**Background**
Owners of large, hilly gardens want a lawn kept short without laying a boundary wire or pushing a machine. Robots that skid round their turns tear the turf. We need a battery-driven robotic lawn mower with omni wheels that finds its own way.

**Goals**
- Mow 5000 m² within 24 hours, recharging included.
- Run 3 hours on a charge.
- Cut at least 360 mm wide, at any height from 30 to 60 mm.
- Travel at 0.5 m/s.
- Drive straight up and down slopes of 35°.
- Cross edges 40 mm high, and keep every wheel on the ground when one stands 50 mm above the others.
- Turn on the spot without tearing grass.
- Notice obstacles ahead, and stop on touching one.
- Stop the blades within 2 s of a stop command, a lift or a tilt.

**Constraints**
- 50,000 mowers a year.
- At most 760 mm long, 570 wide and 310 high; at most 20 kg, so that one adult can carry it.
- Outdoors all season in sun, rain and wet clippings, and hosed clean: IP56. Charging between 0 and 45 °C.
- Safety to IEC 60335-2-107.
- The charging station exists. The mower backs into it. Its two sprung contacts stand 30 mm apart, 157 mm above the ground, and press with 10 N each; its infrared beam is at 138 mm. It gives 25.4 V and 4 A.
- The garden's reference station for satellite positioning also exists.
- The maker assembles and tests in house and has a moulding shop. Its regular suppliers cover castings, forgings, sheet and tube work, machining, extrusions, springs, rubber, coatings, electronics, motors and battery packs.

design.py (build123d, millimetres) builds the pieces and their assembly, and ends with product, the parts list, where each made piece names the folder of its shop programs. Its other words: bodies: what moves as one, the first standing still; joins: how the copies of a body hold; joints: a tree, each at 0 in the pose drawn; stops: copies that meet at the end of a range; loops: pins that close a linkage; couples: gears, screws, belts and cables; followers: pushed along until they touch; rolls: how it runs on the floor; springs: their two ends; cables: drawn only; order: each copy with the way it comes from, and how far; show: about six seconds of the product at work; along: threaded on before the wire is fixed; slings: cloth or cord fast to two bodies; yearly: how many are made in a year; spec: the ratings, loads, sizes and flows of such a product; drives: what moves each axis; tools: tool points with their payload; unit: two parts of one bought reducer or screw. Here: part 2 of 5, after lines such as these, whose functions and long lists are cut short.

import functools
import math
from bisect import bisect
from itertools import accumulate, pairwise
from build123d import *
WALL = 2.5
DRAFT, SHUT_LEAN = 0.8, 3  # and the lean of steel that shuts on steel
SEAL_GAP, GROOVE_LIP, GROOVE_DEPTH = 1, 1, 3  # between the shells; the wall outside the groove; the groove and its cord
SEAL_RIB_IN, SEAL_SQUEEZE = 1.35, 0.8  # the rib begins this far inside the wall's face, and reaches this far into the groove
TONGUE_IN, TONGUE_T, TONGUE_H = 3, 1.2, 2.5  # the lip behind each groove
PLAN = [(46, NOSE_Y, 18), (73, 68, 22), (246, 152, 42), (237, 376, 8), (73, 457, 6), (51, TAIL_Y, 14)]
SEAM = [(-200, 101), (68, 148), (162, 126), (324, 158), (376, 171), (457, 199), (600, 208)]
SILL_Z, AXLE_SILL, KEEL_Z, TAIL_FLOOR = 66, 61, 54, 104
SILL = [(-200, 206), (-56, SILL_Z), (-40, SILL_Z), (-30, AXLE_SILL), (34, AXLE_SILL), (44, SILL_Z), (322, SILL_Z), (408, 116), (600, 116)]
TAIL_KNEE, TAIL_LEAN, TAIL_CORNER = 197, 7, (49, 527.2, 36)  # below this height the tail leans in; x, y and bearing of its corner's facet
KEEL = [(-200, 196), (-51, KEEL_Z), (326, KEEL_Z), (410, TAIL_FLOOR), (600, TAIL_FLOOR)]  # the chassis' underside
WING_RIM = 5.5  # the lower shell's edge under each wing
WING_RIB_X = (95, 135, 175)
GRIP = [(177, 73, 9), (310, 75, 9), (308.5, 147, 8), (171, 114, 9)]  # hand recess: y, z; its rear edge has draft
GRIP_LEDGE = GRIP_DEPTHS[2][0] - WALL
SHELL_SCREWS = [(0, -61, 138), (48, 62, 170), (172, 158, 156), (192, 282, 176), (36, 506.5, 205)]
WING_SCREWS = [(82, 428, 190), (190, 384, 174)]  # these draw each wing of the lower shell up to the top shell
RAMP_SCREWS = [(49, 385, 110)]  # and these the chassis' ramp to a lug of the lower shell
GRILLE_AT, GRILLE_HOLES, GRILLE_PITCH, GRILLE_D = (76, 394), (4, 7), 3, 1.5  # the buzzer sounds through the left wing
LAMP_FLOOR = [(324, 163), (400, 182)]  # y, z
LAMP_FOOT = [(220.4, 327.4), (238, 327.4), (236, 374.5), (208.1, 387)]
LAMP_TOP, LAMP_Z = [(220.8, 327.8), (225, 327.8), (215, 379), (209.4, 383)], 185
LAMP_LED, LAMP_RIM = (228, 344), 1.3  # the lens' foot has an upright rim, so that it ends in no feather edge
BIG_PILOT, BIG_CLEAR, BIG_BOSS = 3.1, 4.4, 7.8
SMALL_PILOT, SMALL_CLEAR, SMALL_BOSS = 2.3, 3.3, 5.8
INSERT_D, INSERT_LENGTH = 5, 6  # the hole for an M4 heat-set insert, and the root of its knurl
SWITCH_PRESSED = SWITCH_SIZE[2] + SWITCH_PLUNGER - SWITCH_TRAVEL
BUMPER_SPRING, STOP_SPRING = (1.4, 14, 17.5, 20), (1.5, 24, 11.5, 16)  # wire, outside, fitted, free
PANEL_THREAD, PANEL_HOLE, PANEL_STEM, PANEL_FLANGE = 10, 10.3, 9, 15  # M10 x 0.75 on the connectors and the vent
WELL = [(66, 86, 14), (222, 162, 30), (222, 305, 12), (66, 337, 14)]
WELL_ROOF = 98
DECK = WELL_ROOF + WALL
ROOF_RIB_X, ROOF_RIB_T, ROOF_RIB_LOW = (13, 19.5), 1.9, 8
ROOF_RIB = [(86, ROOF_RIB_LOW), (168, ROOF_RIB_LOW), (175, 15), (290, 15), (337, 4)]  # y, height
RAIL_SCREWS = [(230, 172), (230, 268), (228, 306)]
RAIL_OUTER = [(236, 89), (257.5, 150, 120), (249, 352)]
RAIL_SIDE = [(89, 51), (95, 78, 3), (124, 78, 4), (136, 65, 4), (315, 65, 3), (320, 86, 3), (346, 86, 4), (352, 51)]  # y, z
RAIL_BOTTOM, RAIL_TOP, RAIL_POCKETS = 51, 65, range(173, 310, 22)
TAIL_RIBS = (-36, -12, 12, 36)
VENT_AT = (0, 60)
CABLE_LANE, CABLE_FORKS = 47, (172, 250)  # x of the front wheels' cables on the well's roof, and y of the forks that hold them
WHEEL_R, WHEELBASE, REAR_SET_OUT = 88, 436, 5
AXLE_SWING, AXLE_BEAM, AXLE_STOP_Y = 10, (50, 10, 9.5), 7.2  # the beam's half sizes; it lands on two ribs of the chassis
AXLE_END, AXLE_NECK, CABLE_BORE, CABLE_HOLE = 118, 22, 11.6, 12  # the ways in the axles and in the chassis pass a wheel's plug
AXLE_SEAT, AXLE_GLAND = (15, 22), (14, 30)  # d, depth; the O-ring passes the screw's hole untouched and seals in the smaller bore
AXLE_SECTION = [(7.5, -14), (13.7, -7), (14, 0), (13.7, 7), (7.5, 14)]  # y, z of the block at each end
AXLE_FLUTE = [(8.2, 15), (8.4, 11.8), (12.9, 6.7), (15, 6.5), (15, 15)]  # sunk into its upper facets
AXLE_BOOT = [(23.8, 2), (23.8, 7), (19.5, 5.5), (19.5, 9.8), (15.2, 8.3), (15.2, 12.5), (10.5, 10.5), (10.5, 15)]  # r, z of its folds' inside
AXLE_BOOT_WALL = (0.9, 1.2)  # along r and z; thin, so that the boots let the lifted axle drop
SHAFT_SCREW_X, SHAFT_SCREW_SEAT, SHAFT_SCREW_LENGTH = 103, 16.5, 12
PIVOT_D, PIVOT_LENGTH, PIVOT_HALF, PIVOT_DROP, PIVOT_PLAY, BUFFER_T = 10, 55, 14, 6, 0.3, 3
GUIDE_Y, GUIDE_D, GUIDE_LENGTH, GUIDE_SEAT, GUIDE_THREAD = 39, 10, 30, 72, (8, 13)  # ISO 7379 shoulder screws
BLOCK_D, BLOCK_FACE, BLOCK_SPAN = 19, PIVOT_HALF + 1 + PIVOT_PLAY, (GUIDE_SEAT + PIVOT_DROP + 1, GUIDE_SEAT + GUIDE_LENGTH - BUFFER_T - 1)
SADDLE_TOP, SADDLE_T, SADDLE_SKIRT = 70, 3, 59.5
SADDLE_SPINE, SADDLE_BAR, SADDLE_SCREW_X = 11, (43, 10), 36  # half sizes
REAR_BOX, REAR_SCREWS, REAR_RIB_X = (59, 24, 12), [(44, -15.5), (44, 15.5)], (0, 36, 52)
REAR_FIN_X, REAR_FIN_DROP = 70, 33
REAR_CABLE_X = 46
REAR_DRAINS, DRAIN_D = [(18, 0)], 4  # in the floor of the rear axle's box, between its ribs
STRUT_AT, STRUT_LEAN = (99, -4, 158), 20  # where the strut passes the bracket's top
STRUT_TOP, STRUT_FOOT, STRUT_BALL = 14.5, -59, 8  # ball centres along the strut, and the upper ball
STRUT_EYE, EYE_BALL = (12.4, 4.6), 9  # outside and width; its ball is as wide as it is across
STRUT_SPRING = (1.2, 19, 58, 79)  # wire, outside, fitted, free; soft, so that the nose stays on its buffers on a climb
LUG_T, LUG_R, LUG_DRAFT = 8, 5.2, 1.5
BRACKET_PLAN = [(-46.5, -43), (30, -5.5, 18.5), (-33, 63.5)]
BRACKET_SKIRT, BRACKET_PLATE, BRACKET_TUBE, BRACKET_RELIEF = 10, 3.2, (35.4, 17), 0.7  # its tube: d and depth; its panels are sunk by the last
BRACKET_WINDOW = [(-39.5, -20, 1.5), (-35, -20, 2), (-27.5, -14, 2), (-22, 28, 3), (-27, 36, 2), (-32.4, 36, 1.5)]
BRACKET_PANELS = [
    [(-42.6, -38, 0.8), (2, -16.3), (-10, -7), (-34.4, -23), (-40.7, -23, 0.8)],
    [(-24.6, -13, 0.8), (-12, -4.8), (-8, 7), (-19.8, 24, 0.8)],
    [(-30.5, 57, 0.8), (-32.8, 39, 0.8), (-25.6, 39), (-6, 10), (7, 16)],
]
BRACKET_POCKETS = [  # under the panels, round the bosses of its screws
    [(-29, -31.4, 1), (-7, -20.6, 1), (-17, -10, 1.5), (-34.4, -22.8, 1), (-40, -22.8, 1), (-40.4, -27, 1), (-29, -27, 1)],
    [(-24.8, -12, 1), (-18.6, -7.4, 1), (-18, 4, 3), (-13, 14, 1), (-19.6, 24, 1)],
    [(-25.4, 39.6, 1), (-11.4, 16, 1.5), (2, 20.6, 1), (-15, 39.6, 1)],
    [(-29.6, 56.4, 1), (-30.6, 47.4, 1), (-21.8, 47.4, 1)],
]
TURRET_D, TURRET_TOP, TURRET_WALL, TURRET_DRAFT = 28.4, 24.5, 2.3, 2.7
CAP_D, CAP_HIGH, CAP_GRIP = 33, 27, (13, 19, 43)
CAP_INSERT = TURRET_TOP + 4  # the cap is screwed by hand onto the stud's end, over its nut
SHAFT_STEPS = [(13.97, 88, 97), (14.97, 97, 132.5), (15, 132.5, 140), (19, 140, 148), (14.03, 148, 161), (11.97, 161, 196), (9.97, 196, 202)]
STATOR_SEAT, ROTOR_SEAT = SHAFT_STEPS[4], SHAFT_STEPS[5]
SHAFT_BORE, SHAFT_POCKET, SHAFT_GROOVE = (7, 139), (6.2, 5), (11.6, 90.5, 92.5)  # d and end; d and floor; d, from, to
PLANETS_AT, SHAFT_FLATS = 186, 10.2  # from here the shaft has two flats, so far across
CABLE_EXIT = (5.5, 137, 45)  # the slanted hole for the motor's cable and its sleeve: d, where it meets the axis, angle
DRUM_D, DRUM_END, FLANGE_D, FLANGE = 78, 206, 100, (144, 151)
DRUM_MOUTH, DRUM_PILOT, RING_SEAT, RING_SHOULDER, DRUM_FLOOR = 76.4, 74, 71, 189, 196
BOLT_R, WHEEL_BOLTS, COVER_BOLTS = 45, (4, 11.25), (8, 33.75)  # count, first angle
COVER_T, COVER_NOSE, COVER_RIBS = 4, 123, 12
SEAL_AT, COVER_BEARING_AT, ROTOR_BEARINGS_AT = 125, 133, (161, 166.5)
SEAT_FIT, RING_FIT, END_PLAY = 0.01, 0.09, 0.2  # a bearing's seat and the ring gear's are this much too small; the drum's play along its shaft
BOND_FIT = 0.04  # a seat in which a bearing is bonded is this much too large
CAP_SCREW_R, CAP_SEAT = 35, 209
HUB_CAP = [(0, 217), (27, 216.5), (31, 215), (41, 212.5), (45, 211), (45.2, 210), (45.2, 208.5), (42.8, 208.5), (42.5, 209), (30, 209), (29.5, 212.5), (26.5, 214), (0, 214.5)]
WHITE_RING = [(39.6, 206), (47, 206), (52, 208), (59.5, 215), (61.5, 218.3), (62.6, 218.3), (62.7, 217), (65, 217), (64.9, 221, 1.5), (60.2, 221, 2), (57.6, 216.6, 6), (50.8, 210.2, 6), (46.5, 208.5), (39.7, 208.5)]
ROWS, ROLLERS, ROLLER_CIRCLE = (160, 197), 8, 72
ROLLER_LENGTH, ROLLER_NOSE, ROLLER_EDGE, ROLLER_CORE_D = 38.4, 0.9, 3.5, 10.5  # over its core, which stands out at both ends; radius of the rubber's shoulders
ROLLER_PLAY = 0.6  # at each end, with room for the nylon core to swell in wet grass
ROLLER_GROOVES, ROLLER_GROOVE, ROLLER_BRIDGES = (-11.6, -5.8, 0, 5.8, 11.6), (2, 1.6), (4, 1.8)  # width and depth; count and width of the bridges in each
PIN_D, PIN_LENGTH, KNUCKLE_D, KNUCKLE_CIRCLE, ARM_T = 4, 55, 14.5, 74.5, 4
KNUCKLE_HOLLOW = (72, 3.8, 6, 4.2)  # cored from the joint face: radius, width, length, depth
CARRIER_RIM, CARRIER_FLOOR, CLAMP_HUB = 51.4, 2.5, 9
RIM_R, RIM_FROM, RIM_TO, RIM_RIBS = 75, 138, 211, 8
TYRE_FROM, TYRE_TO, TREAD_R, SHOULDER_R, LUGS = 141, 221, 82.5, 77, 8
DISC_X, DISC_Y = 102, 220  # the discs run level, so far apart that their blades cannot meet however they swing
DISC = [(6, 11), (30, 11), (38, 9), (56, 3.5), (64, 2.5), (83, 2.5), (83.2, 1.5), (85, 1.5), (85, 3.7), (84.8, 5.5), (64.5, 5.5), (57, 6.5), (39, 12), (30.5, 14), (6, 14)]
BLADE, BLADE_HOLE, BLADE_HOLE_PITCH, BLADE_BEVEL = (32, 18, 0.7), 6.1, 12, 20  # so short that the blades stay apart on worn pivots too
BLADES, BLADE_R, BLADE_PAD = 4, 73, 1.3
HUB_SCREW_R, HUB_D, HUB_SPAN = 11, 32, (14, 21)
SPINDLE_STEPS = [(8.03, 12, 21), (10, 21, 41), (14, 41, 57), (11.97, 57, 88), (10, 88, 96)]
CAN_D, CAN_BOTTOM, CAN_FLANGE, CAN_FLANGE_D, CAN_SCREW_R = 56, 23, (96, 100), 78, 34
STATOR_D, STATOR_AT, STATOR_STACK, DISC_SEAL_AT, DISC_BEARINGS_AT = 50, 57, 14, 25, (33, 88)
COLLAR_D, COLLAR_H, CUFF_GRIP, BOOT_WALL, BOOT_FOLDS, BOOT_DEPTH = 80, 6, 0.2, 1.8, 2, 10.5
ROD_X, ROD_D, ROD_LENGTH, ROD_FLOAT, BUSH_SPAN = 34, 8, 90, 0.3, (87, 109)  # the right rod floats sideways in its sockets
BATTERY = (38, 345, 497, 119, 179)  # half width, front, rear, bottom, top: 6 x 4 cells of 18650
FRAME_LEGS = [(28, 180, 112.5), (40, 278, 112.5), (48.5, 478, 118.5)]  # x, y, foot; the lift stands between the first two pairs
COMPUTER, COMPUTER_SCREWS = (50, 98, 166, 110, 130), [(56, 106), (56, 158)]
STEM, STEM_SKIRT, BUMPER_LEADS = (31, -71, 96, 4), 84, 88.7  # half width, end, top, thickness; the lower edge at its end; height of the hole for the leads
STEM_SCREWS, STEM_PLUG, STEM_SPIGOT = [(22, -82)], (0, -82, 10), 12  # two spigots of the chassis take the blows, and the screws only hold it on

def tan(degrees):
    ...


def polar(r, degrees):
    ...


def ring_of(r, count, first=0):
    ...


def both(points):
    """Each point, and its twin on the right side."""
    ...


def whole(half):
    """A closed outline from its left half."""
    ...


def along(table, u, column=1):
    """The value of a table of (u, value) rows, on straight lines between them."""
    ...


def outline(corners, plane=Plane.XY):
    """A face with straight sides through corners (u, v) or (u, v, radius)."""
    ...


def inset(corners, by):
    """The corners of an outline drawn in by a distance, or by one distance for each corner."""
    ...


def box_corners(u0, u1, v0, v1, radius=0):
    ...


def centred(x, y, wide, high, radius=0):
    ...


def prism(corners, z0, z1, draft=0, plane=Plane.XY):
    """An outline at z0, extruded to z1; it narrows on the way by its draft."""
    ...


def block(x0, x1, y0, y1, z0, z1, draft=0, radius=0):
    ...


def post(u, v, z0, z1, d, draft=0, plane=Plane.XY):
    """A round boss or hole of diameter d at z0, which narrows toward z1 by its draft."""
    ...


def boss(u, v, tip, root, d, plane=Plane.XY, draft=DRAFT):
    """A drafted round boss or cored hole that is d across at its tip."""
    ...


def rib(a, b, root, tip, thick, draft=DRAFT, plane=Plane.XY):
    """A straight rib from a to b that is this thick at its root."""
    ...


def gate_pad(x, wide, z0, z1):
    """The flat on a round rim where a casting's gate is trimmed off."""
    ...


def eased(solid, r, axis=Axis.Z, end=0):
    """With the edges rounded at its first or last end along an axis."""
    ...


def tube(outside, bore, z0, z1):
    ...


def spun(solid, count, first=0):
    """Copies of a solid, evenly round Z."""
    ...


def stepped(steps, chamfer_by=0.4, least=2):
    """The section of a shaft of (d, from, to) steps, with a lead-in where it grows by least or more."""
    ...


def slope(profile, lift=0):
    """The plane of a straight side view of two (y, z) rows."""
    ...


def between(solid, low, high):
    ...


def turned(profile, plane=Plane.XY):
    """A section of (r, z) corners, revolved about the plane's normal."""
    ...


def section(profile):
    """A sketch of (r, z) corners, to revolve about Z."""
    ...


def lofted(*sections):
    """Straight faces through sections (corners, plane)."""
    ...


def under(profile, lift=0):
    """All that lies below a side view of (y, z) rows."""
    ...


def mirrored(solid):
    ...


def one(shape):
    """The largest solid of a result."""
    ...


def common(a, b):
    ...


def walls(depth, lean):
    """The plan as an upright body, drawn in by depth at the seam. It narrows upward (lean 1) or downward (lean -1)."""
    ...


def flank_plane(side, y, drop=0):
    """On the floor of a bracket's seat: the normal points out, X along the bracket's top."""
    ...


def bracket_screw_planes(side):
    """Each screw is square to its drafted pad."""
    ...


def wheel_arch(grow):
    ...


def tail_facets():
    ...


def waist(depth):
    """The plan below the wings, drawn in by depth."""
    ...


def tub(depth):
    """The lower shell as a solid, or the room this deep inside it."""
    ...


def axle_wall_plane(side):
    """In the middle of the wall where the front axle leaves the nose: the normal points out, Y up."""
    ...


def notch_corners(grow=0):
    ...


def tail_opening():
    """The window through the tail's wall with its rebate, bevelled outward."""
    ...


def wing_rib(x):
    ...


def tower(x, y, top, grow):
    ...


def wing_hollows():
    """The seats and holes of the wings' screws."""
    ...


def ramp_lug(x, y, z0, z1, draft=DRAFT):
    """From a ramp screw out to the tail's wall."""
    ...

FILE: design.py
def ramp_pilots():
    return [post(x, y, z - 1, z + 11, BIG_PILOT) for x, y, z in both(RAMP_SCREWS)]


def grille_plane():
    """On the floor of the left wing."""
    (x, y), lift = GRILLE_AT, WALL - SEAL_GAP - WING_RIM
    return Plane((x, y, along(SEAM, y) + lift), (1, 0, 0), slope(SEAM[4:6]).z_dir)


def under_ledges():
    """Below both ends of the left grip, and below the left ramp lug."""
    (x, y, z), side = RAMP_SCREWS[0], PLAN[2][0]
    ends = ((GRIP[3][0] - 6, GRIP[0][0] + 8), (GRIP[1][0] - 8, GRIP[1][0] + WALL))
    return *[block(side - 30, side + 18, *end, GRIP_LEDGE, SILL_Z - 10, -SHUT_LEAN) for end in ends], ramp_lug(x, y, z, z - 40, -SHUT_LEAN)


def backing(region):
    """Under a ledge the wall's inside has its draft the other way."""
    middle = region.center()
    room = waist(WALL).rotate(Axis((middle.X, 0, along(SILL, middle.Y) - 5), (0, 1, 0)), -2 * DRAFT)
    return common(region, tub(1)).cut(room, under(SILL)).solids()


def make_lower_shell():
    (x, y), floor = GRILLE_AT, grille_plane().origin.Z
    with BuildPart() as shell:
        add(common(tub(0), under(SEAM, -SEAL_GAP)))
        add([gusset for rib_x in WING_RIB_X for gusset in mirrored(wing_rib(rib_x))])
        add(under(SILL), mode=Mode.SUBTRACT)
        add(one(common(walls(SEAL_RIB_IN, 1), under(SEAM, SEAL_SQUEEZE)).cut(under(SEAM, -SEAL_GAP - 0.5))))
        add(one(common(waist(SEAL_RIB_IN), under(SILL, 0.5)).cut(under(SILL, -SEAL_GAP - SEAL_SQUEEZE))))
        add(tub(WALL), mode=Mode.SUBTRACT)
        add([common(tower(*screw, WALL), tub(1)) for screw in both(WING_SCREWS)])
        add([lug for u, v, z in RAMP_SCREWS for lug in mirrored(ramp_lug(u, v, z, z + 13))])
        add([wedge for region in under_ledges() for left in backing(region) for wedge in mirrored(left)])
        add([*wing_hollows(), *ramp_pilots(), tail_opening(), *[prism(notch_corners(), -3, 3, plane=axle_wall_plane(side)) for side in (1, -1)]], mode=Mode.SUBTRACT)
        with Locations((x, y, floor + 6)), GridLocations(GRILLE_PITCH, GRILLE_PITCH, *GRILLE_HOLES):
            Hole(GRILLE_D / 2, 14)
    return shell.part


@functools.cache
def sill_lip():
    """Behind the sill's groove. At the leaning tail it stands upright, to leave the mould."""
    lip = one(walls(TONGUE_IN, -1).cut(*mirrored(wheel_arch(TONGUE_IN))))
    for plane in tail_facets():
        lip = one(lip.split(Plane(plane.location * Pos(0, SILL[-1][1] - TAIL_KNEE, -TONGUE_IN) * Rot(-TAIL_LEAN - DRAFT, 0, 0)), Keep.BOTTOM))
    return one(common(lip, under(SILL, TONGUE_H)).cut(under(SILL, -SEAL_GAP - GROOVE_DEPTH - 0.5)))


@functools.cache
def sill_groove():
    ring = common(waist(GROOVE_LIP), under(SILL, -SEAL_GAP))
    return one(ring.cut(under(SILL, -SEAL_GAP - GROOVE_DEPTH), sill_lip()))


def make_cord(groove):
    """A sponge cord as it lies in its groove, with its ends glued together."""
    with BuildPart() as cord:
        add(groove)
    return cord.part


def well(grow):
    return prism(inset(whole(WELL), -grow), KEEL_Z - 4, WELL_ROOF + grow, 2)


def stem_pocket(grow):
    """It fits the bumper's stem closely at its roof."""
    half, end, top, _ = STEM
    return block(-half - 0.6 - grow, half + 0.6 + grow, -120, end + 0.9 + grow, 60, top + grow, 1, 1.5 + grow)


def ramp_dent(x, grow):
    """One of the stiffening dents in the slope behind the well."""
    return block(x - 8 - grow, x + 8 + grow, 8 - grow, 60 + grow, -1 + grow, 2 + grow, 35, 5 + grow).moved(slope(KEEL[2:4]).location * Pos(0, 22, 0))


def floor_ribs(y, ridge):
    """Across the nose from each wall, under a ridge of (x, z) corners that runs inward."""
    low = AXLE_SILL + 2
    side = [(70, KEEL_Z), (70, low), (ridge[0][0] + 3, low), *ridge, (ridge[-1][0], KEEL_Z)]
    return mirrored(common(rib((0, y), (75, y), KEEL_Z + 1, SADDLE_TOP + 5, 2.4, 0.5), prism(side, -y - 5, -y + 5, plane=Plane.XZ)))


def saddle_screws():
    return both([(SADDLE_SCREW_X, way * GUIDE_Y) for way in (1, -1)])


def drop_switch_plane():
    return Plane((0, 0, KEEL_Z + WALL), (0, 1, 0), (0, 0, 1))


def roof_ribs():
    """Lengthwise, and across to the bosses of the guide rods and of the frame's legs."""
    (front, _), *_, (rear, _) = ROOF_RIB
    side = prism([(front, WELL_ROOF), *[(y, DECK + high) for y, high in ROOF_RIB], (rear, WELL_ROOF)], -ROD_X, ROD_X, plane=Plane.YZ)
    ribs = [common(rib((x, front - 1), (x, rear + 1), DECK - 1, DECK + 20, ROOF_RIB_T, 0.5), side) for x, in both([(x,) for x in ROOF_RIB_X])]
    return ribs + [rib((-x, y), (x, y), DECK - 1, DECK + ROOF_RIB_LOW - 0.5, ROOF_RIB_T, 0.5) for x, y, *_ in [(ROD_X, DISC_Y), *FRAME_LEGS[:2]]]


def battery_cradle():
    """Two ribs under the pack and one before it, with horns that lead it in."""
    half, front, rear, low, _ = BATTERY
    horn = lambda edge, way: [(edge + way * 5, 50), (edge + way * 5, low + 8), (edge + way * 2.6, low + 8), (edge + way * 0.4, low + 3), (edge + way * 0.4, low)]
    ribs = [common(rib((-half - 5, y), (half + 5, y), 60, low + 8, 2.8, 0.5), prism(whole(horn(half, 1)), -y - 5, -y + 5, plane=Plane.XZ)) for y in (front + 5, rear - 25)]
    return [*ribs, common(rib((0, front - 8), (0, front + 5), 60, low + 8, 2.8, 0.5), prism([*horn(front, -1), (front + 5, low), (front + 5, 50)], -5, 5, plane=Plane.YZ))]


def collar(x, y, root, tip):
    """For a boot's cuff."""
    way, r = math.copysign(1, tip - root), COLLAR_D / 2
    return turned([(r - 2.5, root - way), (r + 0.01, root - way), (r - 0.06, tip), (r - 2.4, tip)], Plane((x, y, 0)))


def axle_stop(x):
    """The underside of the front axle's beam at the end of its swing."""
    return x, WHEEL_R - AXLE_BEAM[2] / math.cos(math.radians(AXLE_SWING)) - x * tan(AXLE_SWING)


def rod_socket(side, z0, z1, fit):
    """The left guide rod is located; the right one floats sideways."""
    d = ROD_D + fit
    return post(ROD_X, DISC_Y, z0, z1, d) if side > 0 else prism(centred(-ROD_X, DISC_Y, ROD_D + 2 * ROD_FLOAT, ROD_D + 0.1, ROD_D / 2), z0, z1)


@functools.cache
def chassis_room():
    """The inside of the chassis, with all that stands up in it."""
    floor, tail, saddle = KEEL_Z + WALL, TAIL_FLOOR + WALL, SADDLE_TOP - SADDLE_T
    bosses = [(x, y, floor, floor + 14, BIG_BOSS) for x, y in both(RAIL_SCREWS)]
    bosses += [(x, y, STEM[2], STEM[2] + 7, INSERT_D + 5) for x, y in both(STEM_SCREWS)]
    bosses += [(x, WHEELBASE + y, tail, BATTERY[3], BIG_BOSS) for x, y in both(REAR_SCREWS)]
    bosses += [(x, y, DECK, z, BIG_BOSS) for x, y, z in both(FRAME_LEGS)]
    bosses += [(x, y, DECK, COMPUTER[3], SMALL_BOSS) for x, y in both(COMPUTER_SCREWS)]
    bosses += [(x, y, floor, saddle, BIG_BOSS) for x, y in saddle_screws()]
    bosses += [(x, DISC_Y, DECK, DECK + 8.5, ROD_D + 5) for x in (ROD_X, 0, -ROD_X)]
    standing = [boss(x, y, tip, root - 1, d) for x, y, root, tip, d in bosses]
    standing += [well(WALL), stem_pocket(WALL), switch_pocket(drop_switch_plane()), *roof_ribs(), *battery_cradle(), *[ramp_dent(x, WALL) for x in TAIL_RIBS]]
    standing += [tower(x, y, z, WALL) for x, y, z in both(SHELL_SCREWS + RAMP_SCREWS)]
    standing += [collar(x, DISC_Y, DECK, DECK + COLLAR_H) for x in (DISC_X, -DISC_X)]
    for way in (1, -1):  # ribs tie the saddle's bosses to the walls; two more end the axle's swing
        standing += floor_ribs(way * GUIDE_Y, [(SADDLE_BAR[0] + 2, saddle - 0.5), (SADDLE_SPINE, saddle - 0.5)])
        standing += floor_ribs(way * AXLE_STOP_Y, [axle_stop(AXLE_BEAM[0]), axle_stop(38), (SADDLE_SPINE + 3, floor + 3)])
    standing += [rib((x, y - 6.5), (x, y + 6.5), floor - 1, saddle - 0.5, 2.4) for x, y in saddle_screws()]
    standing += [rib((-70, WHEELBASE + y), (70, WHEELBASE + y), tail - 1, BATTERY[3] - 1, 2.4, 0.5) for _, y in REAR_SCREWS]  # these take the rear wheels' torque
    standing += [boss(x + way * 3.6, y, DECK + 5.5, DECK - 1, 3.2) for x, y in both([(CABLE_LANE, y) for y in CABLE_FORKS]) for way in (1, -1)]
    with BuildPart() as room:
        add(waist(TONGUE_IN + TONGUE_T))
        add([under(KEEL, WALL), *standing], mode=Mode.SUBTRACT)
    return one(room.part)


def chassis_top_holes():
    """Pilot holes and seats that open upward."""
    holes = [post(x, y, z + 1, z - 12, BIG_PILOT) for x, y, z in both(FRAME_LEGS)]
    holes += [post(x, y, COMPUTER[3] + 1, DECK, SMALL_PILOT) for x, y in both(COMPUTER_SCREWS)]
    holes += [post(x, y, SADDLE_TOP, KEEL_Z + 1.8, BIG_PILOT) for x, y in saddle_screws()]
    holes += [post(0, DISC_Y, DECK + 10, DECK, 7.9), *[rod_socket(side, DECK, DECK + 10, -0.1) for side in (1, -1)]]
    return holes


def chassis_hollows():
    """What is cored from below."""
    spigots = [boss(x, y, STEM[2] - STEM[3], STEM[2] + 1, STEM_SPIGOT, draft=1) for x, y in both(STEM_SCREWS)]
    return [well(0), one(stem_pocket(0).cut(*spigots)), *[ramp_dent(x, 0) for x in TAIL_RIBS], *[tower(x, y, z, 0) for x, y, z in both(SHELL_SCREWS + RAMP_SCREWS)]]


def chassis_bottom_holes():
    return [
        *[post(x, y, z - 4, z + 1, BIG_CLEAR) for x, y, z in both(SHELL_SCREWS + RAMP_SCREWS)],
        *[post(x, DISC_Y, WELL_ROOF - 1, DECK + 1, CAN_D + 6) for x in (DISC_X, -DISC_X)],
        *[post(x, y, KEEL_Z - 1, KEEL_Z + 14, BIG_PILOT) for x, y in both(RAIL_SCREWS)],
        *[post(x, y, STEM[2] - STEM[3] - 1, STEM[2] + 4.5, INSERT_D) for x, y in both(STEM_SCREWS)],
        *[post(x, WHEELBASE + y, TAIL_FLOOR - 1, BATTERY[3] - 2, BIG_PILOT) for x, y in both(REAR_SCREWS)],
        *[post(x, WHEELBASE, TAIL_FLOOR - 1, TAIL_FLOOR + WALL + 1, CABLE_HOLE) for x in (REAR_CABLE_X, -REAR_CABLE_X)],
        post(*STEM_PLUG[:2], STEM[2] - 1, STEM[2] + 4, PANEL_HOLE),
        post(*VENT_AT, KEEL_Z - 1, KEEL_Z + 4, PANEL_HOLE),
    ]


def make_chassis():
    with BuildPart() as chassis:
        add(common(waist(0), under(SILL, -SEAL_GAP)))
        add(sill_groove(), mode=Mode.SUBTRACT)
        add(sill_lip())
        add(common(waist(TONGUE_IN + TONGUE_T), block(-300, 300, -200, 600, 0, 220)))
        add([under(KEEL), chassis_room()], mode=Mode.SUBTRACT)
        add(chassis_hollows(), mode=Mode.SUBTRACT)
        add(chassis_top_holes() + chassis_bottom_holes(), mode=Mode.SUBTRACT)
    return chassis.part


def make_left_rail():
    (x0, y0), (x1, y1, bend), (x2, y2) = RAIL_OUTER
    wall = [(x0, y0), (x1, y1, bend), (x2, y2), (x2 - 4, y2), (x1 - 4, y1 + 0.6, bend - 4), (x0 - 4, y0 + 0.6)]
    edge = lambda y: along([(y1, x1), (y2, x2)], y)
    with BuildPart() as rail:
        add(common(prism(wall, RAIL_BOTTOM, 90, DRAFT), prism(RAIL_SIDE, 220, 270, plane=Plane.YZ)))
        add(one(prism([(238, 160), (edge(160) - 3, 160), (edge(318) - 3, 318), (232, 318)], RAIL_BOTTOM, RAIL_TOP, DRAFT).cut(prism([(x + 0.3, y) for x, y in [(220, 150), (along([(152, 245.2), (376, 235.6)], 150), 150), (along([(152, 245.2), (376, 235.6)], 330), 330), (220, 330)]], RAIL_BOTTOM - 1, 70, -DRAFT))))
        add(prism([(224.5, 163, 4), (248, 163), (242, 314), (223, 314, 4)], RAIL_BOTTOM, KEEL_Z))
        add([prism([(edge(y) - 9.6, y - 9.5, 1), (edge(y) - 3, y - 9.5, 1), (edge(y + 19) - 2.6, y + 9.5, 1), (edge(y + 19) - 9.2, y + 9.5, 1)], RAIL_BOTTOM - 1, RAIL_TOP - WALL, 1.5) for y in RAIL_POCKETS], mode=Mode.SUBTRACT)
        add([post(x, y, RAIL_BOTTOM - 1, KEEL_Z + 1, BIG_CLEAR) for x, y in RAIL_SCREWS], mode=Mode.SUBTRACT)
    return rail.part


def make_right_rail():
    with BuildPart() as rail:
        add(make_left_rail())
        mirror(about=Plane.YZ, mode=Mode.REPLACE)
    return rail.part


def lamp_wire(share, depth=0, drop=0):
    """The lamp's outline this share of the way from its foot to its top."""
    corners = inset([(a[0] + (b[0] - a[0]) * share, a[1] + (b[1] - a[1]) * share) for a, b in zip(LAMP_FOOT, LAMP_TOP)], depth)
    return Wire.make_polygon([(x, y, along(LAMP_FLOOR, y) * (1 - share) + LAMP_Z * share - drop) for x, y, _ in corners])


def lamp_room():
    return Solid.make_loft([lamp_wire(0, 2.4, 0.2), lamp_wire(0.66, 2.4)], ruled=True)


def make_left_lamp():
    with BuildPart() as lens:
        add(Solid.make_loft([lamp_wire(0), lamp_wire(0, 0.05, -LAMP_RIM), lamp_wire(1)], ruled=True))
        add(lamp_room(), mode=Mode.SUBTRACT)
    return lens.part


def make_right_lamp():
    with BuildPart() as lens:
        add(make_left_lamp())
        mirror(about=Plane.YZ, mode=Mode.REPLACE)
    return lens.part


# ================================================================ axles and struts
ACROSS = Plane((0, 0, 0), (0, 1, 0), (1, 0, 0))  # its normal is X, its own X is Y


def strut_plane(side, w=0):
    """Square to a strut, w above its bracket: X points to the mower's left."""
    x, y, z = STRUT_AT
    return Plane((side * x, y, z), (1, 0, 0), (0, *polar(1, 90 + STRUT_LEAN))).offset(w)


def from_middle(corners, up, down, draft=1.5):
    """A body that narrows both ways from the parting at z = 0."""
    return one(prism(corners, 0, up, draft).fuse(prism(corners, 0, -down, draft)))


def axle_end(end):
    """The chamfered block that takes a wheel shaft, with its pad, and the boss of the shaft's screw."""
    corners = whole(AXLE_SECTION)
    flutes = [prism([(way * u, v) for u, v in AXLE_FLUTE], end - 26, end - 6, plane=ACROSS) for way in (1, -1)]
    return [
        one(prism(corners, end - 30, end, plane=ACROSS).cut(*flutes)),
        lofted(([(0.66 * u, 0.66 * v) for u, v in corners], ACROSS.offset(end - 41)), (corners, ACROSS.offset(end - 30))),
        prism(box_corners(end - 27, end - 4, -6.5, 6.5), 8, AXLE_SECTION[-1][1] + 1, 8),
        boss(end - AXLE_END + SHAFT_SCREW_X, 0, -SHAFT_SCREW_SEAT, -9, 12, draft=2),
    ]


def axle_core(end, inner):
    """The cored way for a shaft and its cable."""
    return turned([(0, inner), (CABLE_BORE / 2, inner), (CABLE_BORE / 2 + 0.8, end - 31), (7.1, end), (0, end)], ACROSS)


def screw_cores(end):
    """The cored starts of the holes for the shafts' screws."""
    return mirrored(boss(end - AXLE_END + SHAFT_SCREW_X, 0, -9.5, -SHAFT_SCREW_SEAT - 1, 4, draft=2))


def axle_machining(end):
    """The reamed seat of a shaft, countersunk and stepped down by a cone, and the tapped hole of its screw."""
    (r, step), (gland, floor) = ((d / 2, end - depth) for d, depth in (AXLE_SEAT, AXLE_GLAND))
    seat = turned([(0, floor - 0.5), (gland - 0.9, floor - 0.5), (gland, floor), (gland, step - 0.3), (r, step), (r, end - 0.7), (r + 0.7, end), (0, end)], ACROSS)
    return mirrored(seat) + mirrored(post(end - AXLE_END + SHAFT_SCREW_X, 0, -SHAFT_SCREW_SEAT, -5, 6))


def lug_plane(side):
    """At the ball of a strut's eye, in the front axle's own coordinates: the normal points out, square to the lug's face."""
    out, up = polar(1, LUG_DRAFT)
    return Plane(strut_plane(side, STRUT_FOOT).origin - Vector(0, 0, WHEEL_R), (0, 1, 0), (side * out, 0, up))


def strut_lug():
    x, y, z = lug_plane(1).offset(-EYE_BALL / 2).origin
    face, front = x + z * tan(LUG_DRAFT), AXLE_SECTION[0][0] - 1.5
    side = [(front, -5), (y + 2 * LUG_R, -5), (y + 2 * LUG_R, z - 2 * LUG_R), (y + LUG_R / 2, z + LUG_R, LUG_R), (y - LUG_R, z + LUG_R, LUG_R), (front, z - 4)]
    return common(from_middle(box_corners(face - LUG_T - 1, face, front - 1, y + LUG_R + 0.5), z + 2 * LUG_R, 3, LUG_DRAFT), prism(side, 0, AXLE_END, plane=ACROSS))


def lug_core():
    x, y, z = lug_plane(1).offset(-(EYE_BALL + LUG_T) / 2).origin
    return block(x - 2.3, x + 2.3, y - 6.5, y + 3.6, -AXLE_SECTION[-1][1], z - LUG_R, 1.5, 2)


def axle_channel():
    return block(12, 46, -6.5, 6.5, 14, -6.5, 2, 3)


def pivot_core(way):
    return post(0, 0, -way * PIVOT_HALF, 0, 11.5, 1.8, Plane.XZ)


def front_axle_casting():
    long, wide, high = AXLE_BEAM
    half = [*axle_end(AXLE_END), post(0, 0, long - 3, AXLE_END - 34, AXLE_NECK, plane=ACROSS), strut_lug()]
    with BuildPart() as axle:
        add(from_middle(box_corners(-long, long, -wide, wide), high, high))
        add([s for solid in half for s in mirrored(solid)])
        add(post(0, 0, -PIVOT_HALF, PIVOT_HALF, 21, plane=Plane.XZ))
        add(boss(0, 0, drop_switch_plane().origin.Z + SWITCH_PRESSED + PIVOT_DROP - WHEEL_R, -high, 5, draft=2))  # works the drop switch
        add([*mirrored(axle_channel()), *mirrored(lug_core()), *mirrored(axle_core(AXLE_END, 40)), *screw_cores(AXLE_END), pivot_core(1), pivot_core(-1)], mode=Mode.SUBTRACT)
    return axle.part


def make_front_axle():
    with BuildPart() as axle:
        add(front_axle_casting())
        add([*axle_machining(AXLE_END), post(0, 0, -PIVOT_HALF, PIVOT_HALF, 12, plane=Plane.XZ)], mode=Mode.SUBTRACT)
        add(mirrored(post(0, 0, 0, -EYE_BALL - LUG_T, 4, plane=lug_plane(1))), mode=Mode.SUBTRACT)
    return axle.part


def rear_axle_hollow():
    half, wide, low = REAR_BOX
    return block(-half + 3, half - 3, -wide + 3.5, wide - 3.5, TAIL_FLOOR - WHEEL_R + 1, -low + 3, 1.5, 4)


@functools.cache
def rear_axle_casting():
    half, wide, low = REAR_BOX
    end, top = AXLE_END + REAR_SET_OUT, TAIL_FLOOR - WHEEL_R
    arm = [*axle_end(end), post(0, 0, half - 2, end - 34, AXLE_NECK, plane=ACROSS), from_middle(box_corners(half - 2, end - 29, -13.5, 13.5), 3, 3)]
    arm += [from_middle(box_corners(x - 2.4, x + 2.4, -16, 16), 3, REAR_FIN_DROP) for x in (REAR_FIN_X, end - 3)]
    arm += [prism(box_corners(x - 2, x + 2, -wide + 1, wide - 1, 1), -low + 1, -low - 7, 2) for x in REAR_RIB_X]
    with BuildPart() as axle:
        add(from_middle(box_corners(-half, half, -wide, wide, 6), top, low))
        add([s for solid in arm for s in mirrored(solid)])
        add(one(rear_axle_hollow().cut(*[boss(x, y, top, -low, 13, draft=1.5) for x, y in both(REAR_SCREWS)])), mode=Mode.SUBTRACT)
        add([*mirrored(axle_core(end, half - 6)), *screw_cores(end)], mode=Mode.SUBTRACT)
        add([boss(x, y, top - 4, -low - 1, 8.4, draft=1.5) for x, y in both(REAR_SCREWS)], mode=Mode.SUBTRACT)
        add([boss(x, y, top + 1, top - 5, BIG_CLEAR, draft=2) for x, y in both(REAR_SCREWS)], mode=Mode.SUBTRACT)
        add([boss(x, y, -low + 4, -low - 1, DRAIN_D, draft=3) for x, y in both(REAR_DRAINS)], mode=Mode.SUBTRACT)
    return axle.part


def make_rear_axle():
    with BuildPart() as axle:
        add(rear_axle_casting())
        add(axle_machining(AXLE_END + REAR_SET_OUT), mode=Mode.SUBTRACT)
    return axle.part


def saddle_corners(half):
    """A spine between two cross bars of this half length."""
    outer, inner = GUIDE_Y + SADDLE_BAR[1], GUIDE_Y - SADDLE_BAR[1]
    return whole([(half, -outer, 1), (half, -inner, 1), (SADDLE_SPINE, -inner, 4), (SADDLE_SPINE, inner, 4), (half, inner, 1), (half, outer, 1)])


def saddle_body(cast):
    """A channel, open below and at the bars' ends, that carries the two guide screws."""
    under_top, (thread_d, thread_length) = SADDLE_TOP - SADDLE_T, GUIDE_THREAD
    plan, foot = saddle_corners(SADDLE_BAR[0]), GUIDE_SEAT - thread_length
    with BuildPart() as saddle:
        add([prism(plan, under_top, z, 1.5) for z in (SADDLE_TOP, SADDLE_SKIRT)])
        add(prism(inset(saddle_corners(60), 2.6), SADDLE_SKIRT - 1, under_top, 1.5), mode=Mode.SUBTRACT)
        add([boss(0, y, tip, under_top, 16, draft=1.5) for y in (GUIDE_Y, -GUIDE_Y) for tip in (GUIDE_SEAT, foot)])
        add([boss(x, y, SADDLE_TOP + 1, under_top - 1, d, draft=2) for x, y, d in [(0, 0, 12), *[(*s, BIG_CLEAR) for s in saddle_screws()]]], mode=Mode.SUBTRACT)
        add([post(0, y, foot, GUIDE_SEAT, thread_d - 1.6 * cast, 1.5 * cast) for y in (GUIDE_Y, -GUIDE_Y)], mode=Mode.SUBTRACT)
    return saddle.part


def make_pivot_saddle():
    return saddle_body(False)

def block_core():
    """The cored start of the pin's seat."""
    return post(0, 0, -BLOCK_FACE, -PIVOT_LENGTH / 2 - 3.2, PIVOT_D - 0.8, 1.5, Plane.XZ)


def block_body(cast):
    """The rear block, about the pivot's centre."""
    (low, high), face = (z - WHEEL_R for z in BLOCK_SPAN), BLOCK_FACE
    r, end = (PIVOT_D + 0.03) / 2, PIVOT_LENGTH / 2
    with BuildPart() as slide:
        add([post(0, GUIDE_Y, 0, z, BLOCK_D, 1.5) for z in (low, high)])
        add(post(0, 0, -face, -GUIDE_Y, PIVOT_D + 6, plane=Plane.XZ))
        add([block_core(), *[post(0, GUIDE_Y, z, 0, GUIDE_D + 1.4 + abs(z) * tan(3), 1.5) for z in (low, high)]] if cast else [block_core()], mode=Mode.SUBTRACT)
        if not cast:
            add(post(0, GUIDE_Y, low, high, GUIDE_D + 2), mode=Mode.SUBTRACT)
            add(turned([(0, face), (r + 0.5, face), (r, face + 0.5), (r, end), (r - 1, end + 0.6), (0, end + 0.6)], Plane.ZX), mode=Mode.SUBTRACT)
    return slide.part


def make_pivot_block():
    return block_body(False)


def make_axle_boot():
    """Its groove pinches the shell's wall, and its cuff is stretched over the axle's neck."""
    (root, start), (cuff, end), groove = AXLE_BOOT[0], AXLE_BOOT[-1], WALL / 2 - 0.2
    out, up = AXLE_BOOT_WALL
    outside = [(root + out, start), *[(r + out, z + up) for r, z in AXLE_BOOT[1:-2]], (cuff + 2.4, end - 2.5), (cuff + 2.4, end)]
    sill = lambda grow, lift: [(u, max(v, AXLE_SILL - WHEEL_R + lift), r) for u, v, r in notch_corners(grow)]
    with BuildPart() as boot:
        add(prism(sill(3, 0), groove, WALL / 2 + 1.5))
        add(prism(sill(0.3, 0), -groove, groove))
        add(prism(sill(0.3, -SEAL_GAP - SEAL_SQUEEZE), -groove, WALL / 2 - SEAL_RIB_IN))  # it carries the shell's rib across the notch
        add(prism(sill(3, 14), -WALL / 2 - 1.5, -groove))  # the inner flange ends above the chassis' lip
        add(post(0, 0, -4, 4, 2 * root), mode=Mode.SUBTRACT)
        revolve(section([*AXLE_BOOT, *outside[::-1]]), Axis.Z)
    return boot.part


def to_bracket():
    return strut_plane(1).location.inverse()


def bracket_holes():
    return [post(0, 0, -2, 10, 4, plane=p).moved(to_bracket()) for p in bracket_screw_planes(1)]


def turret(depth):
    """The bracket's turret as a solid, or the room this deep inside it."""
    r, top = TURRET_D / 2 - depth, TURRET_TOP - depth
    return turned([(0, -BRACKET_PLATE - 0.5 * depth), (r + 0.1, -BRACKET_PLATE - 0.5 * depth), (r - top * tan(TURRET_DRAFT), top, 3.5 - depth), (0, top)])


@functools.cache
def bracket_casting():
    """The left bracket, round its strut. Its root lies on the floor of the seat in the nose's flank."""
    (d, deep), root = BRACKET_TUBE, Plane(to_bracket() * flank_plane(1, 0).location)
    ring = post(0, 0, -BRACKET_PLATE, 1, d + 1.6, 10)
    with BuildPart() as bracket:
        add(prism(BRACKET_PLAN, 0, -BRACKET_SKIRT, 1.5))
        split(bisect_by=root, keep=Keep.TOP)
        add([post(0, 0, -1, -deep, d, 1.5), turret(0), gate_pad(bracket.part.bounding_box().max.X, 5.5, -3.6, -0.8)])
        add([*[prism(pocket, -BRACKET_SKIRT - 1, -BRACKET_PLATE, 2.5) for pocket in BRACKET_POCKETS], prism(BRACKET_WINDOW, -BRACKET_SKIRT - 1, 1, 1.5)], mode=Mode.SUBTRACT)
        add([one(prism(panel, -BRACKET_RELIEF, 1).cut(ring)) for panel in BRACKET_PANELS], mode=Mode.SUBTRACT)
        add([turret(TURRET_WALL), eased(post(0, 0, -deep - 1, -BRACKET_PLATE, d - 5, 2.6), 1, end=-1), boss(0, 0, TURRET_TOP + 1, TURRET_TOP - 4, 4.2, draft=2)], mode=Mode.SUBTRACT)
    return one(bracket.part)


def make_left_bracket():
    with BuildPart() as bracket:
        add(bracket_casting())
        add(bracket_holes(), mode=Mode.SUBTRACT)
    return bracket.part


def make_right_bracket():
    with BuildPart() as bracket:
        add(make_left_bracket())
        mirror(about=Plane.YZ, mode=Mode.REPLACE)
    return bracket.part


def strut_cap_room():
    """For the turret, the nut, the insert and the stud's end; two cores keep the grip's walls even."""
    r, top, seat = TURRET_D / 2 + 0.25, CAP_GRIP[2] - 2.5, CAP_INSERT + INSERT_LENGTH + 1.5
    room = turned([(0, 0), (r, 0), (r - TURRET_TOP * tan(TURRET_DRAFT), TURRET_TOP, 2), (INSERT_D / 2, TURRET_TOP), (INSERT_D / 2, seat), (2, seat), (1.9, top), (0, top)])
    nut = block(-4.5, 4.5, -7.3, 7.3, TURRET_TOP - 1, CAP_INSERT, 1, 4)
    return one(room.fuse(nut, *[boss(0, way * 5.6, top - 3, TURRET_TOP, 1.8) for way in (1, -1)]))


def make_strut_cap():
    wide, long, top = CAP_GRIP
    with BuildPart() as cap:
        revolve(section([(0, 0.2), (CAP_D / 2, 0.2), (CAP_D / 2 - 1.3, CAP_HIGH, 3), (0, CAP_HIGH)]), Axis.Z)
        add(eased(block(-wide / 2, wide / 2, -long / 2, long / 2, CAP_HIGH - 1, top, 6, 4.5), 2, end=-1))
        add(strut_cap_room(), mode=Mode.SUBTRACT)
    return cap.part


def coil(wire, outside, fitted, _free):
    with BuildPart() as spring:
        add(tube(outside, outside - 2 * wire, 0, fitted))
    return spring.part


def make_strut_spring():
    return coil(*STRUT_SPRING)


def make_bumper_spring():
    return coil(*BUMPER_SPRING)


def make_stop_spring():
    return coil(*STOP_SPRING)


# ================================================================ hub motor
def seat_r(ring):
    return (ring - SEAT_FIT) / 2


def bond_r(ring):
    return (ring + BOND_FIT) / 2


def shaft_section():
    return stepped(SHAFT_STEPS, least=0.9)


def shaft_flats():
    """The two flats that key the planet carrier."""
    return spun(block(-8, 8, SHAFT_FLATS / 2, 10, PLANETS_AT, ROTOR_SEAT[2] + 1), 2)


def cable_exit():
    return Plane((0, 0, CABLE_EXIT[1]), (1, 0, 0), (0, *polar(1, 90 - CABLE_EXIT[2])))


def make_wheel_shaft():
    bore, deep = SHAFT_BORE
    with BuildPart() as shaft:
        revolve(section(shaft_section()), Axis.Z)
        add(post(0, 0, SHAFT_STEPS[0][1], deep, bore), mode=Mode.SUBTRACT)
        add([*shaft_flats(), tube(20, *SHAFT_GROOVE)], mode=Mode.SUBTRACT)
        add(post(0, SHAFT_SCREW_X, SHAFT_POCKET[1], 10, SHAFT_POCKET[0], plane=Plane.XZ), mode=Mode.SUBTRACT)  # the screw's tip keys it here
        add(post(0, 0, 0, 20, CABLE_EXIT[0], plane=cable_exit()), mode=Mode.SUBTRACT)
    return shaft.part


def drum_holes():
    """Tapped M4: x, y, mouth, end."""
    flange = [(x, y, *FLANGE) for count, first in (WHEEL_BOLTS, COVER_BOLTS) for x, y in ring_of(BOLT_R, count, first)]
    return flange, [(x, y, CAP_SEAT, CAP_SEAT - 11) for x, y in ring_of(CAP_SCREW_R, 6)]


def drum_section(cast):
    """The drum's wall as cast, or with its seats turned."""
    r, low, high, floor = DRUM_D / 2, *FLANGE, DRUM_FLOOR
    if cast:
        inside = [(0, floor + 7.5), (10.4, floor + 7.5), (10.6, floor), (31, floor), (31.3, RING_SHOULDER - 0.5), (RING_SEAT / 2 - 0.5, RING_SHOULDER - 0.5), (36.3, low - 0.5)]
        outside = [(FLANGE_D / 2 + 0.4, low - 0.5), (FLANGE_D / 2 + 0.2, high + 0.4), (r + 1, high + 0.4), (r + 0.3, DRUM_END)]
    else:
        seat = RING_SEAT / 2
        inside = [(0, floor + 7.5), (10.4, floor + 7.5), (10.44, floor + 6 + END_PLAY), (seat_r(22), floor + 6 + END_PLAY), (seat_r(22), floor), (31, floor), (31.3, RING_SHOULDER), (seat, RING_SHOULDER), (seat, RING_SHOULDER - 9), (seat + 1, RING_SHOULDER - 11), (seat + 1, low + 6), (DRUM_PILOT / 2, low + 5), (DRUM_PILOT / 2, low + 2), (DRUM_MOUTH / 2, low + 2), (DRUM_MOUTH / 2, low + 0.8), (DRUM_MOUTH / 2 + 0.4, low)]
        outside = [(FLANGE_D / 2, low), (FLANGE_D / 2, high), (r, high), (r, DRUM_END)]
    return [*inside, *outside, (r - 2.6, DRUM_END), (r - 2.9, floor + 3), (14.6, floor + 3), (14.3, floor + 10), (0, floor + 10)]


def drum_posts():
    return [boss(x, y, CAP_SEAT, DRUM_FLOOR + 2, 7.2, draft=1.5) for x, y, _, _ in drum_holes()[1]]


def make_motor_drum():
    flange, posts = drum_holes()
    with BuildPart() as drum:
        revolve(section(drum_section(False)), Axis.Z)
        add(drum_posts())
        add([post(x, y, a, b, 4) for x, y, a, b in flange + posts], mode=Mode.SUBTRACT)
    return drum.part


def cover_section(cast):
    face, back, r = FLANGE[0], FLANGE[0] - COVER_T, FLANGE_D / 2
    outside = [(9, COVER_NOSE), (16.5, COVER_NOSE), (17.5, COVER_NOSE + 1), (18, back - 3), (35, back - 1), (36, back), (r - 0.2, back)]
    if cast:
        return [*outside, (r, face + 0.5), (DRUM_PILOT / 2 + 0.5, face + 0.5), (DRUM_PILOT / 2 + 0.3, face + 3.5), (34.5, face + 3.5), (34.2, back + 2), (17, back + 0.5), (13.6, back + 0.5), (13.4, COVER_BEARING_AT + 0.4), (12.6, COVER_BEARING_AT + 0.4), (12.4, SEAL_AT + 0.4), (9.1, SEAL_AT + 0.4)]
    return [*outside, (r, face), (DRUM_PILOT / 2 - 0.03, face), (DRUM_PILOT / 2 - 0.03, face + 3), (DRUM_PILOT / 2 - 0.5, face + 3.5), (34.5, face + 3.5), (34.2, back + 2), (17, back + 0.5), (14.4, back + 0.5), (bond_r(28), back + 0.1), (bond_r(28), COVER_BEARING_AT), (13, COVER_BEARING_AT), (13, SEAL_AT), (9.1, SEAL_AT)]


def cover_body(cast):
    back = FLANGE[0] - COVER_T
    fin = common(rib((16, 0), (35, 0), back, COVER_NOSE + 2, 2.6, 1.5), prism([(16, COVER_NOSE + 4), (20, COVER_NOSE + 7), (34, back - 3), (34, back), (16, back)], -2, 2, plane=Plane.XZ))
    with BuildPart() as cover:
        revolve(section(cover_section(cast)), Axis.Z)
        add([*spun(fin, COVER_RIBS), gate_pad(FLANGE_D / 2, 8, back + 1.2, FLANGE[0] + 0.5 * cast)])
        add([boss(x, y, back - 1, FLANGE[0] + 1, 4.4, draft=2) for x, y in ring_of(BOLT_R, *COVER_BOLTS)], mode=Mode.SUBTRACT)
    return cover.part


def make_motor_cover():
    return cover_body(False)


def make_white_ring():
    with BuildPart() as ring:
        revolve(section(WHITE_RING), Axis.Z)
    return ring.part


def make_hub_cap():
    with BuildPart() as cap:
        revolve(section(HUB_CAP), Axis.Z)
        screws = ring_of(CAP_SCREW_R, 6)
        add([boss(x, y, CAP_SEAT, 213, 11) for x, y in screws])
        add([boss(x, y, CAP_SEAT + 2.5, 218, 8.4, draft=6) for x, y in screws], mode=Mode.SUBTRACT)
        add([post(x, y, CAP_SEAT - 1, CAP_SEAT + 3, 4.5) for x, y in screws], mode=Mode.SUBTRACT)
    return cap.part


# ================================================================ wheels
def roller_plane(k):
    """In a row's middle plane: the normal is the axis of a roller. The knuckles lie on the row's axes."""
    angle = (k + 0.5) * 360 / ROLLERS
    return Plane((*polar(ROLLER_CIRCLE, angle), 0), (*polar(1, angle), 0), (*polar(1, angle + 90), 0))


def roller_pins():
    return [post(0, 0, -PIN_LENGTH / 2 - 0.1, PIN_LENGTH / 2 + 0.1, PIN_D, plane=roller_plane(k)) for k in range(ROLLERS)]


def knuckle_hollows():
    x, wide, long, deep = KNUCKLE_HOLLOW
    return spun(prism(centred(x, 0, wide, long, 1.4), 0, deep, 3), ROLLERS)


def carrier_half(hub):
    """Half of a row's carrier, from the row's middle plane to the end of its hub. Each knuckle is mitred to its two rollers."""
    end = ROLLER_LENGTH / 2 + ROLLER_PLAY
    bar = post(KNUCKLE_CIRCLE, 0, -end, end, KNUCKLE_D, plane=Plane.XZ).split(Plane.XY, Keep.TOP)
    knuckle = between(bar, roller_plane(-1).offset(end), roller_plane(0).offset(-end))
    side = [(CARRIER_RIM - 2, 0), (KNUCKLE_CIRCLE, 0), (KNUCKLE_CIRCLE, KNUCKLE_D / 2 - 1), (CARRIER_RIM + 4, CLAMP_HUB - 0.5), (CARRIER_RIM - 2, CLAMP_HUB - 0.5)]
    arm = common(rib((CARRIER_RIM - 2, 0), (KNUCKLE_CIRCLE, 0), 0, CLAMP_HUB, ARM_T), prism(side, -3, 3, plane=Plane.XZ))
    bolts, first = WHEEL_BOLTS
    holes = ring_of(BOLT_R, bolts, first) + ring_of(BOLT_R, bolts, -first)  # either way up
    pocket = lambda wide: eased(block(BOLT_R - 3.1, BOLT_R + 3.3, -wide / 2, wide / 2, CARRIER_FLOOR, hub + 1, -0.6, 1.6), 1.2)
    with BuildPart() as half:
        revolve(section([(DRUM_D / 2 + 0.1, 0), (CARRIER_RIM, 0), (CARRIER_RIM - hub * tan(0.6), hub), (DRUM_D / 2 + 0.1 + hub * tan(0.6), hub)]), Axis.Z)
        add(spun(one(arm.fuse(knuckle)), ROLLERS))
        add(roller_pins() + knuckle_hollows(), mode=Mode.SUBTRACT)
        add([post(x, y, -1, hub, 4.4) for x, y in holes] + [boss(x, y, CARRIER_FLOOR, hub + 1, 8, draft=0.6) for x, y in holes], mode=Mode.SUBTRACT)
        add([p for angle, wide in ((0, 5), (27, 10.5), (45, 10.5), (63, 10.5)) for p in spun(pocket(wide), bolts, angle)], mode=Mode.SUBTRACT)
    return half.part


def make_roller_carrier():
    return carrier_half((ROWS[1] - ROWS[0]) / 2)


def make_roller_clamp():
    return carrier_half(CLAMP_HUB)


def core_side():
    """The outside of a roller's core; its collar keys the rubber."""
    half, r = ROLLER_LENGTH / 2, ROLLER_CORE_D / 2
    side = [(r + 3.5, 1.2), (r + 0.3, 1.5), (r, half)]
    return [*[(u, -v) for u, v in side[::-1]], *side]


def make_roller_core():
    half, bore = ROLLER_LENGTH / 2, PIN_D / 2 + 0.1
    with BuildPart() as core:
        revolve(section([(bore, 0), (bore + 0.2, -half), *core_side(), (bore + 0.2, half)]), Axis.Z)
    return core.part


def roller_radius(z):
    """The barrel follows the wheel's circle."""
    return math.sqrt(WHEEL_R ** 2 - z * z) - ROLLER_CIRCLE


def make_roller():
    end, (wide, deep), (count, thick) = ROLLER_LENGTH / 2 - ROLLER_NOSE, ROLLER_GROOVE, ROLLER_BRIDGES
    bridges = spun(block(0, WHEEL_R, -thick / 2, thick / 2, -end, end), count)
    with BuildPart() as roller:
        with BuildSketch(Plane.XZ) as barrel:
            with Locations((-ROLLER_CIRCLE, 0)):
                Circle(WHEEL_R)
            Rectangle(WHEEL_R, 2 * end, align=(Align.MIN, Align.CENTER), mode=Mode.INTERSECT)
            fillet(barrel.vertices().filter_by_position(Axis.X, 1, WHEEL_R).filter_by(lambda v: abs(v.Y) > 1), ROLLER_EDGE)
        revolve(axis=Axis.Z)
        revolve(section([(0, -ROLLER_LENGTH / 2), *core_side(), (0, ROLLER_LENGTH / 2)]), Axis.Z, mode=Mode.SUBTRACT)
        for z in ROLLER_GROOVES:
            floor = roller_radius(z) - deep
            groove = turned([(floor, z - 0.4 * wide), (floor + 2 * deep, z - 0.6 * wide), (floor + 2 * deep, z + 0.6 * wide), (floor, z + 0.4 * wide)])
            add(groove.cut(*bridges).solids(), mode=Mode.SUBTRACT)
    return roller.part


def rim_radius(z):
    return RIM_R - (z - TYRE_FROM) * tan(0.5)


def rim_keys(grow=0):
    return spun(rib((RIM_R - 2, 0), (RIM_R + 2 + grow, 0), TYRE_FROM - 1, RIM_TO - 8 + grow, 3.4 + grow, 0.5), RIM_RIBS)


def make_rear_rim():
    web = FLANGE[1]
    with BuildPart() as rim:
        revolve(section([(RIM_R - 3.4, RIM_FROM), (RIM_R + 3, RIM_FROM), (RIM_R + 3, TYRE_FROM), (RIM_R, TYRE_FROM), (rim_radius(RIM_TO), RIM_TO), (rim_radius(RIM_TO) - 2.2, RIM_TO), (RIM_R - 3.6, web + 3, 1.5), (DRUM_D / 2 + 0.15, web + 3), (DRUM_D / 2 + 0.15, web), (RIM_R - 3.7, web, 1.5)]), Axis.Z)
        add(spun(rib((DRUM_D / 2 + 0.2, 0), (RIM_R - 1.5, 0), web + 1, DRUM_END, 2.7, 0.5), RIM_RIBS, 180 / RIM_RIBS + 11.25))
        roots = rim.edges(Select.LAST).filter_by(GeomType.LINE).filter_by(Plane.XY).filter_by_position(Axis.Z, web + 2.9, web + 3.1)
        fillet([edge for edge in roots if edge.length > 20], 1.2)
        add(rim_keys())
        add([post(x, y, web - 1, web + 4, 4.5) for x, y in ring_of(BOLT_R, *WHEEL_BOLTS)], mode=Mode.SUBTRACT)
    return rim.part


def make_rear_tyre():
    middle, pitch = (TYRE_FROM + TYRE_TO) / 2, 360 / LUGS
    crown = [(SHOULDER_R + 1, TYRE_FROM), (TREAD_R - 1, TYRE_FROM + 8, 8), (TREAD_R, middle - 14), (TREAD_R, middle + 14), (TREAD_R - 1, TYRE_TO - 12, 8), (SHOULDER_R + 0.8, TYRE_TO - 4.6), (SHOULDER_R - 1.7, TYRE_TO - 3.1)]
    lug_side = [(SHOULDER_R, TYRE_FROM + 2), (WHEEL_R - 3.5, TYRE_FROM + 5, 2), (WHEEL_R, TYRE_FROM + 20, 10), (WHEEL_R, middle + 4, 2), (TREAD_R - 1, middle + 9), (SHOULDER_R, middle + 9)]
    lug = common(prism(lug_side, -6, 6, plane=Plane.XZ), prism([(SHOULDER_R - 1, -5.8), (WHEEL_R + 1, -3.4), (WHEEL_R + 1, 3.4), (SHOULDER_R - 1, 5.8)], TYRE_FROM, TYRE_TO))
    sipe = prism([(SHOULDER_R + 0.6, TYRE_FROM - 1), (TREAD_R - 2.2, TYRE_FROM + 8), (TREAD_R - 1.4, middle - 15), (TREAD_R + 1, middle - 13), (TREAD_R + 1, TYRE_FROM - 1)], -1.1, 1.1, plane=Plane.XZ)
    far = lambda solid: solid.mirror(Plane.XY.offset(middle - 1.5)).rotate(Axis.Z, pitch / 2)
    with BuildPart() as tyre:
        revolve(section([*crown, (62.7, TYRE_TO - 4), (62.7, TYRE_TO - 7), (rim_radius(RIM_TO) - 4, RIM_TO), (rim_radius(RIM_TO), RIM_TO), (RIM_R, TYRE_FROM)]), Axis.Z)
        sipes = [s for k in range(-2, 3) for s in spun(sipe, LUGS, pitch / 2 + 5 * k)]
        add([*sipes, *map(far, sipes), *rim_keys(0.1)], mode=Mode.SUBTRACT)
        add([*spun(lug, LUGS), *spun(far(lug), LUGS)])
    return tyre.part


# ================================================================ cutting deck
def make_disc():
    pads = ring_of(BLADE_R, BLADES)
    with BuildPart() as disc:
        revolve(section(DISC), Axis.Z)
        add([boss(x, y, BLADE_PAD, 3, 12, draft=15) for x, y in pads] + [boss(x, y, BLADE_PAD + 9, 5, 9.5, draft=2) for x, y in pads])
        add([lug for way in (1, -1) for lug in spun(rib((BLADE_R + 2, 0), (DISC[6][0] + 0.5, 0), 3, DISC[6][1], 4, 15), BLADES, way * 14)])
        add([post(x, y, 0, BLADE_PAD + 7.5, INSERT_D) for x, y in pads], mode=Mode.SUBTRACT)
        add([post(x, y, 10, 15, 4.5) for x, y in ring_of(HUB_SCREW_R, 3)], mode=Mode.SUBTRACT)
    return disc.part


def make_blade():
    """Its origin is the pivot; it cuts with both long edges."""
    length, width, thick = BLADE
    bevel = (thick - 0.05) / tan(BLADE_BEVEL)
    start = BLADE_HOLE_PITCH / 2 - length / 2
    with BuildPart() as blade:
        extrude(outline([(-width / 2, 0), (width / 2, 0), (width / 2, 0.05), (width / 2 - bevel, thick), (bevel - width / 2, thick), (-width / 2, 0.05)], Plane.YZ.offset(start)), length)
        with Locations((0, 0, thick), (BLADE_HOLE_PITCH, 0, thick)):
            Hole(BLADE_HOLE / 2)
    return blade.part


def hub_section():
    low, high = HUB_SPAN
    return [(4, low - 2.5), (5.5, low - 2.5), (5.9, low - 2.1), (5.9, low), (HUB_D / 2 - 0.4, low), (HUB_D / 2, low + 0.4), (HUB_D / 2, high - 0.4), (HUB_D / 2 - 0.4, high), (4.4, high), (4, high - 0.4)]


def make_disc_hub():
    with BuildPart() as hub:
        revolve(section(hub_section()), Axis.Z)
        add([post(x, y, *HUB_SPAN, 4) for x, y in ring_of(HUB_SCREW_R, 3)], mode=Mode.SUBTRACT)
    return hub.part


def make_spindle():
    start = SPINDLE_STEPS[0][1]
    with BuildPart() as spindle:
        revolve(section(stepped(SPINDLE_STEPS)), Axis.Z)
        add(post(0, 0, start, start + 12, 4), mode=Mode.SUBTRACT)
    return spindle.part


def can_section(cast):
    (low, high), r, seat, bearing = CAN_FLANGE, CAN_D / 2, STATOR_D / 2 + 0.025, DISC_BEARINGS_AT[0]
    outside = [(CAN_FLANGE_D / 2, low), (r + 0.4, low), (r - 0.4, bearing + 11, 3), (16.5, bearing + 10.5, 1), (16.2, CAN_BOTTOM, 1), (7, CAN_BOTTOM)]
    if cast:
        return [*outside, (7.1, DISC_SEAL_AT + 0.4), (10.55, DISC_SEAL_AT + 0.4), (10.7, bearing + 0.5), (12.4, bearing + 0.5), (12.7, bearing + 13.5), (seat - 1.8, bearing + 14), (seat - 1.6, STATOR_AT + 0.5), (seat - 0.7, STATOR_AT + 0.5), (seat + 0.1, high + 0.5), (CAN_FLANGE_D / 2 + 0.3, high + 0.5)]
    return [*outside, (7.1, DISC_SEAL_AT), (11, DISC_SEAL_AT), (11, bearing), (bond_r(26), bearing), (bond_r(26), bearing + 13.5), (seat - 1.8, bearing + 14), (seat - 1.6, STATOR_AT), (seat, STATOR_AT), (seat, STATOR_AT + STATOR_STACK + 1), (STATOR_D / 2 + 0.5, STATOR_AT + STATOR_STACK + 3), (STATOR_D / 2 + 0.5, high), (CAN_FLANGE_D / 2, high)]
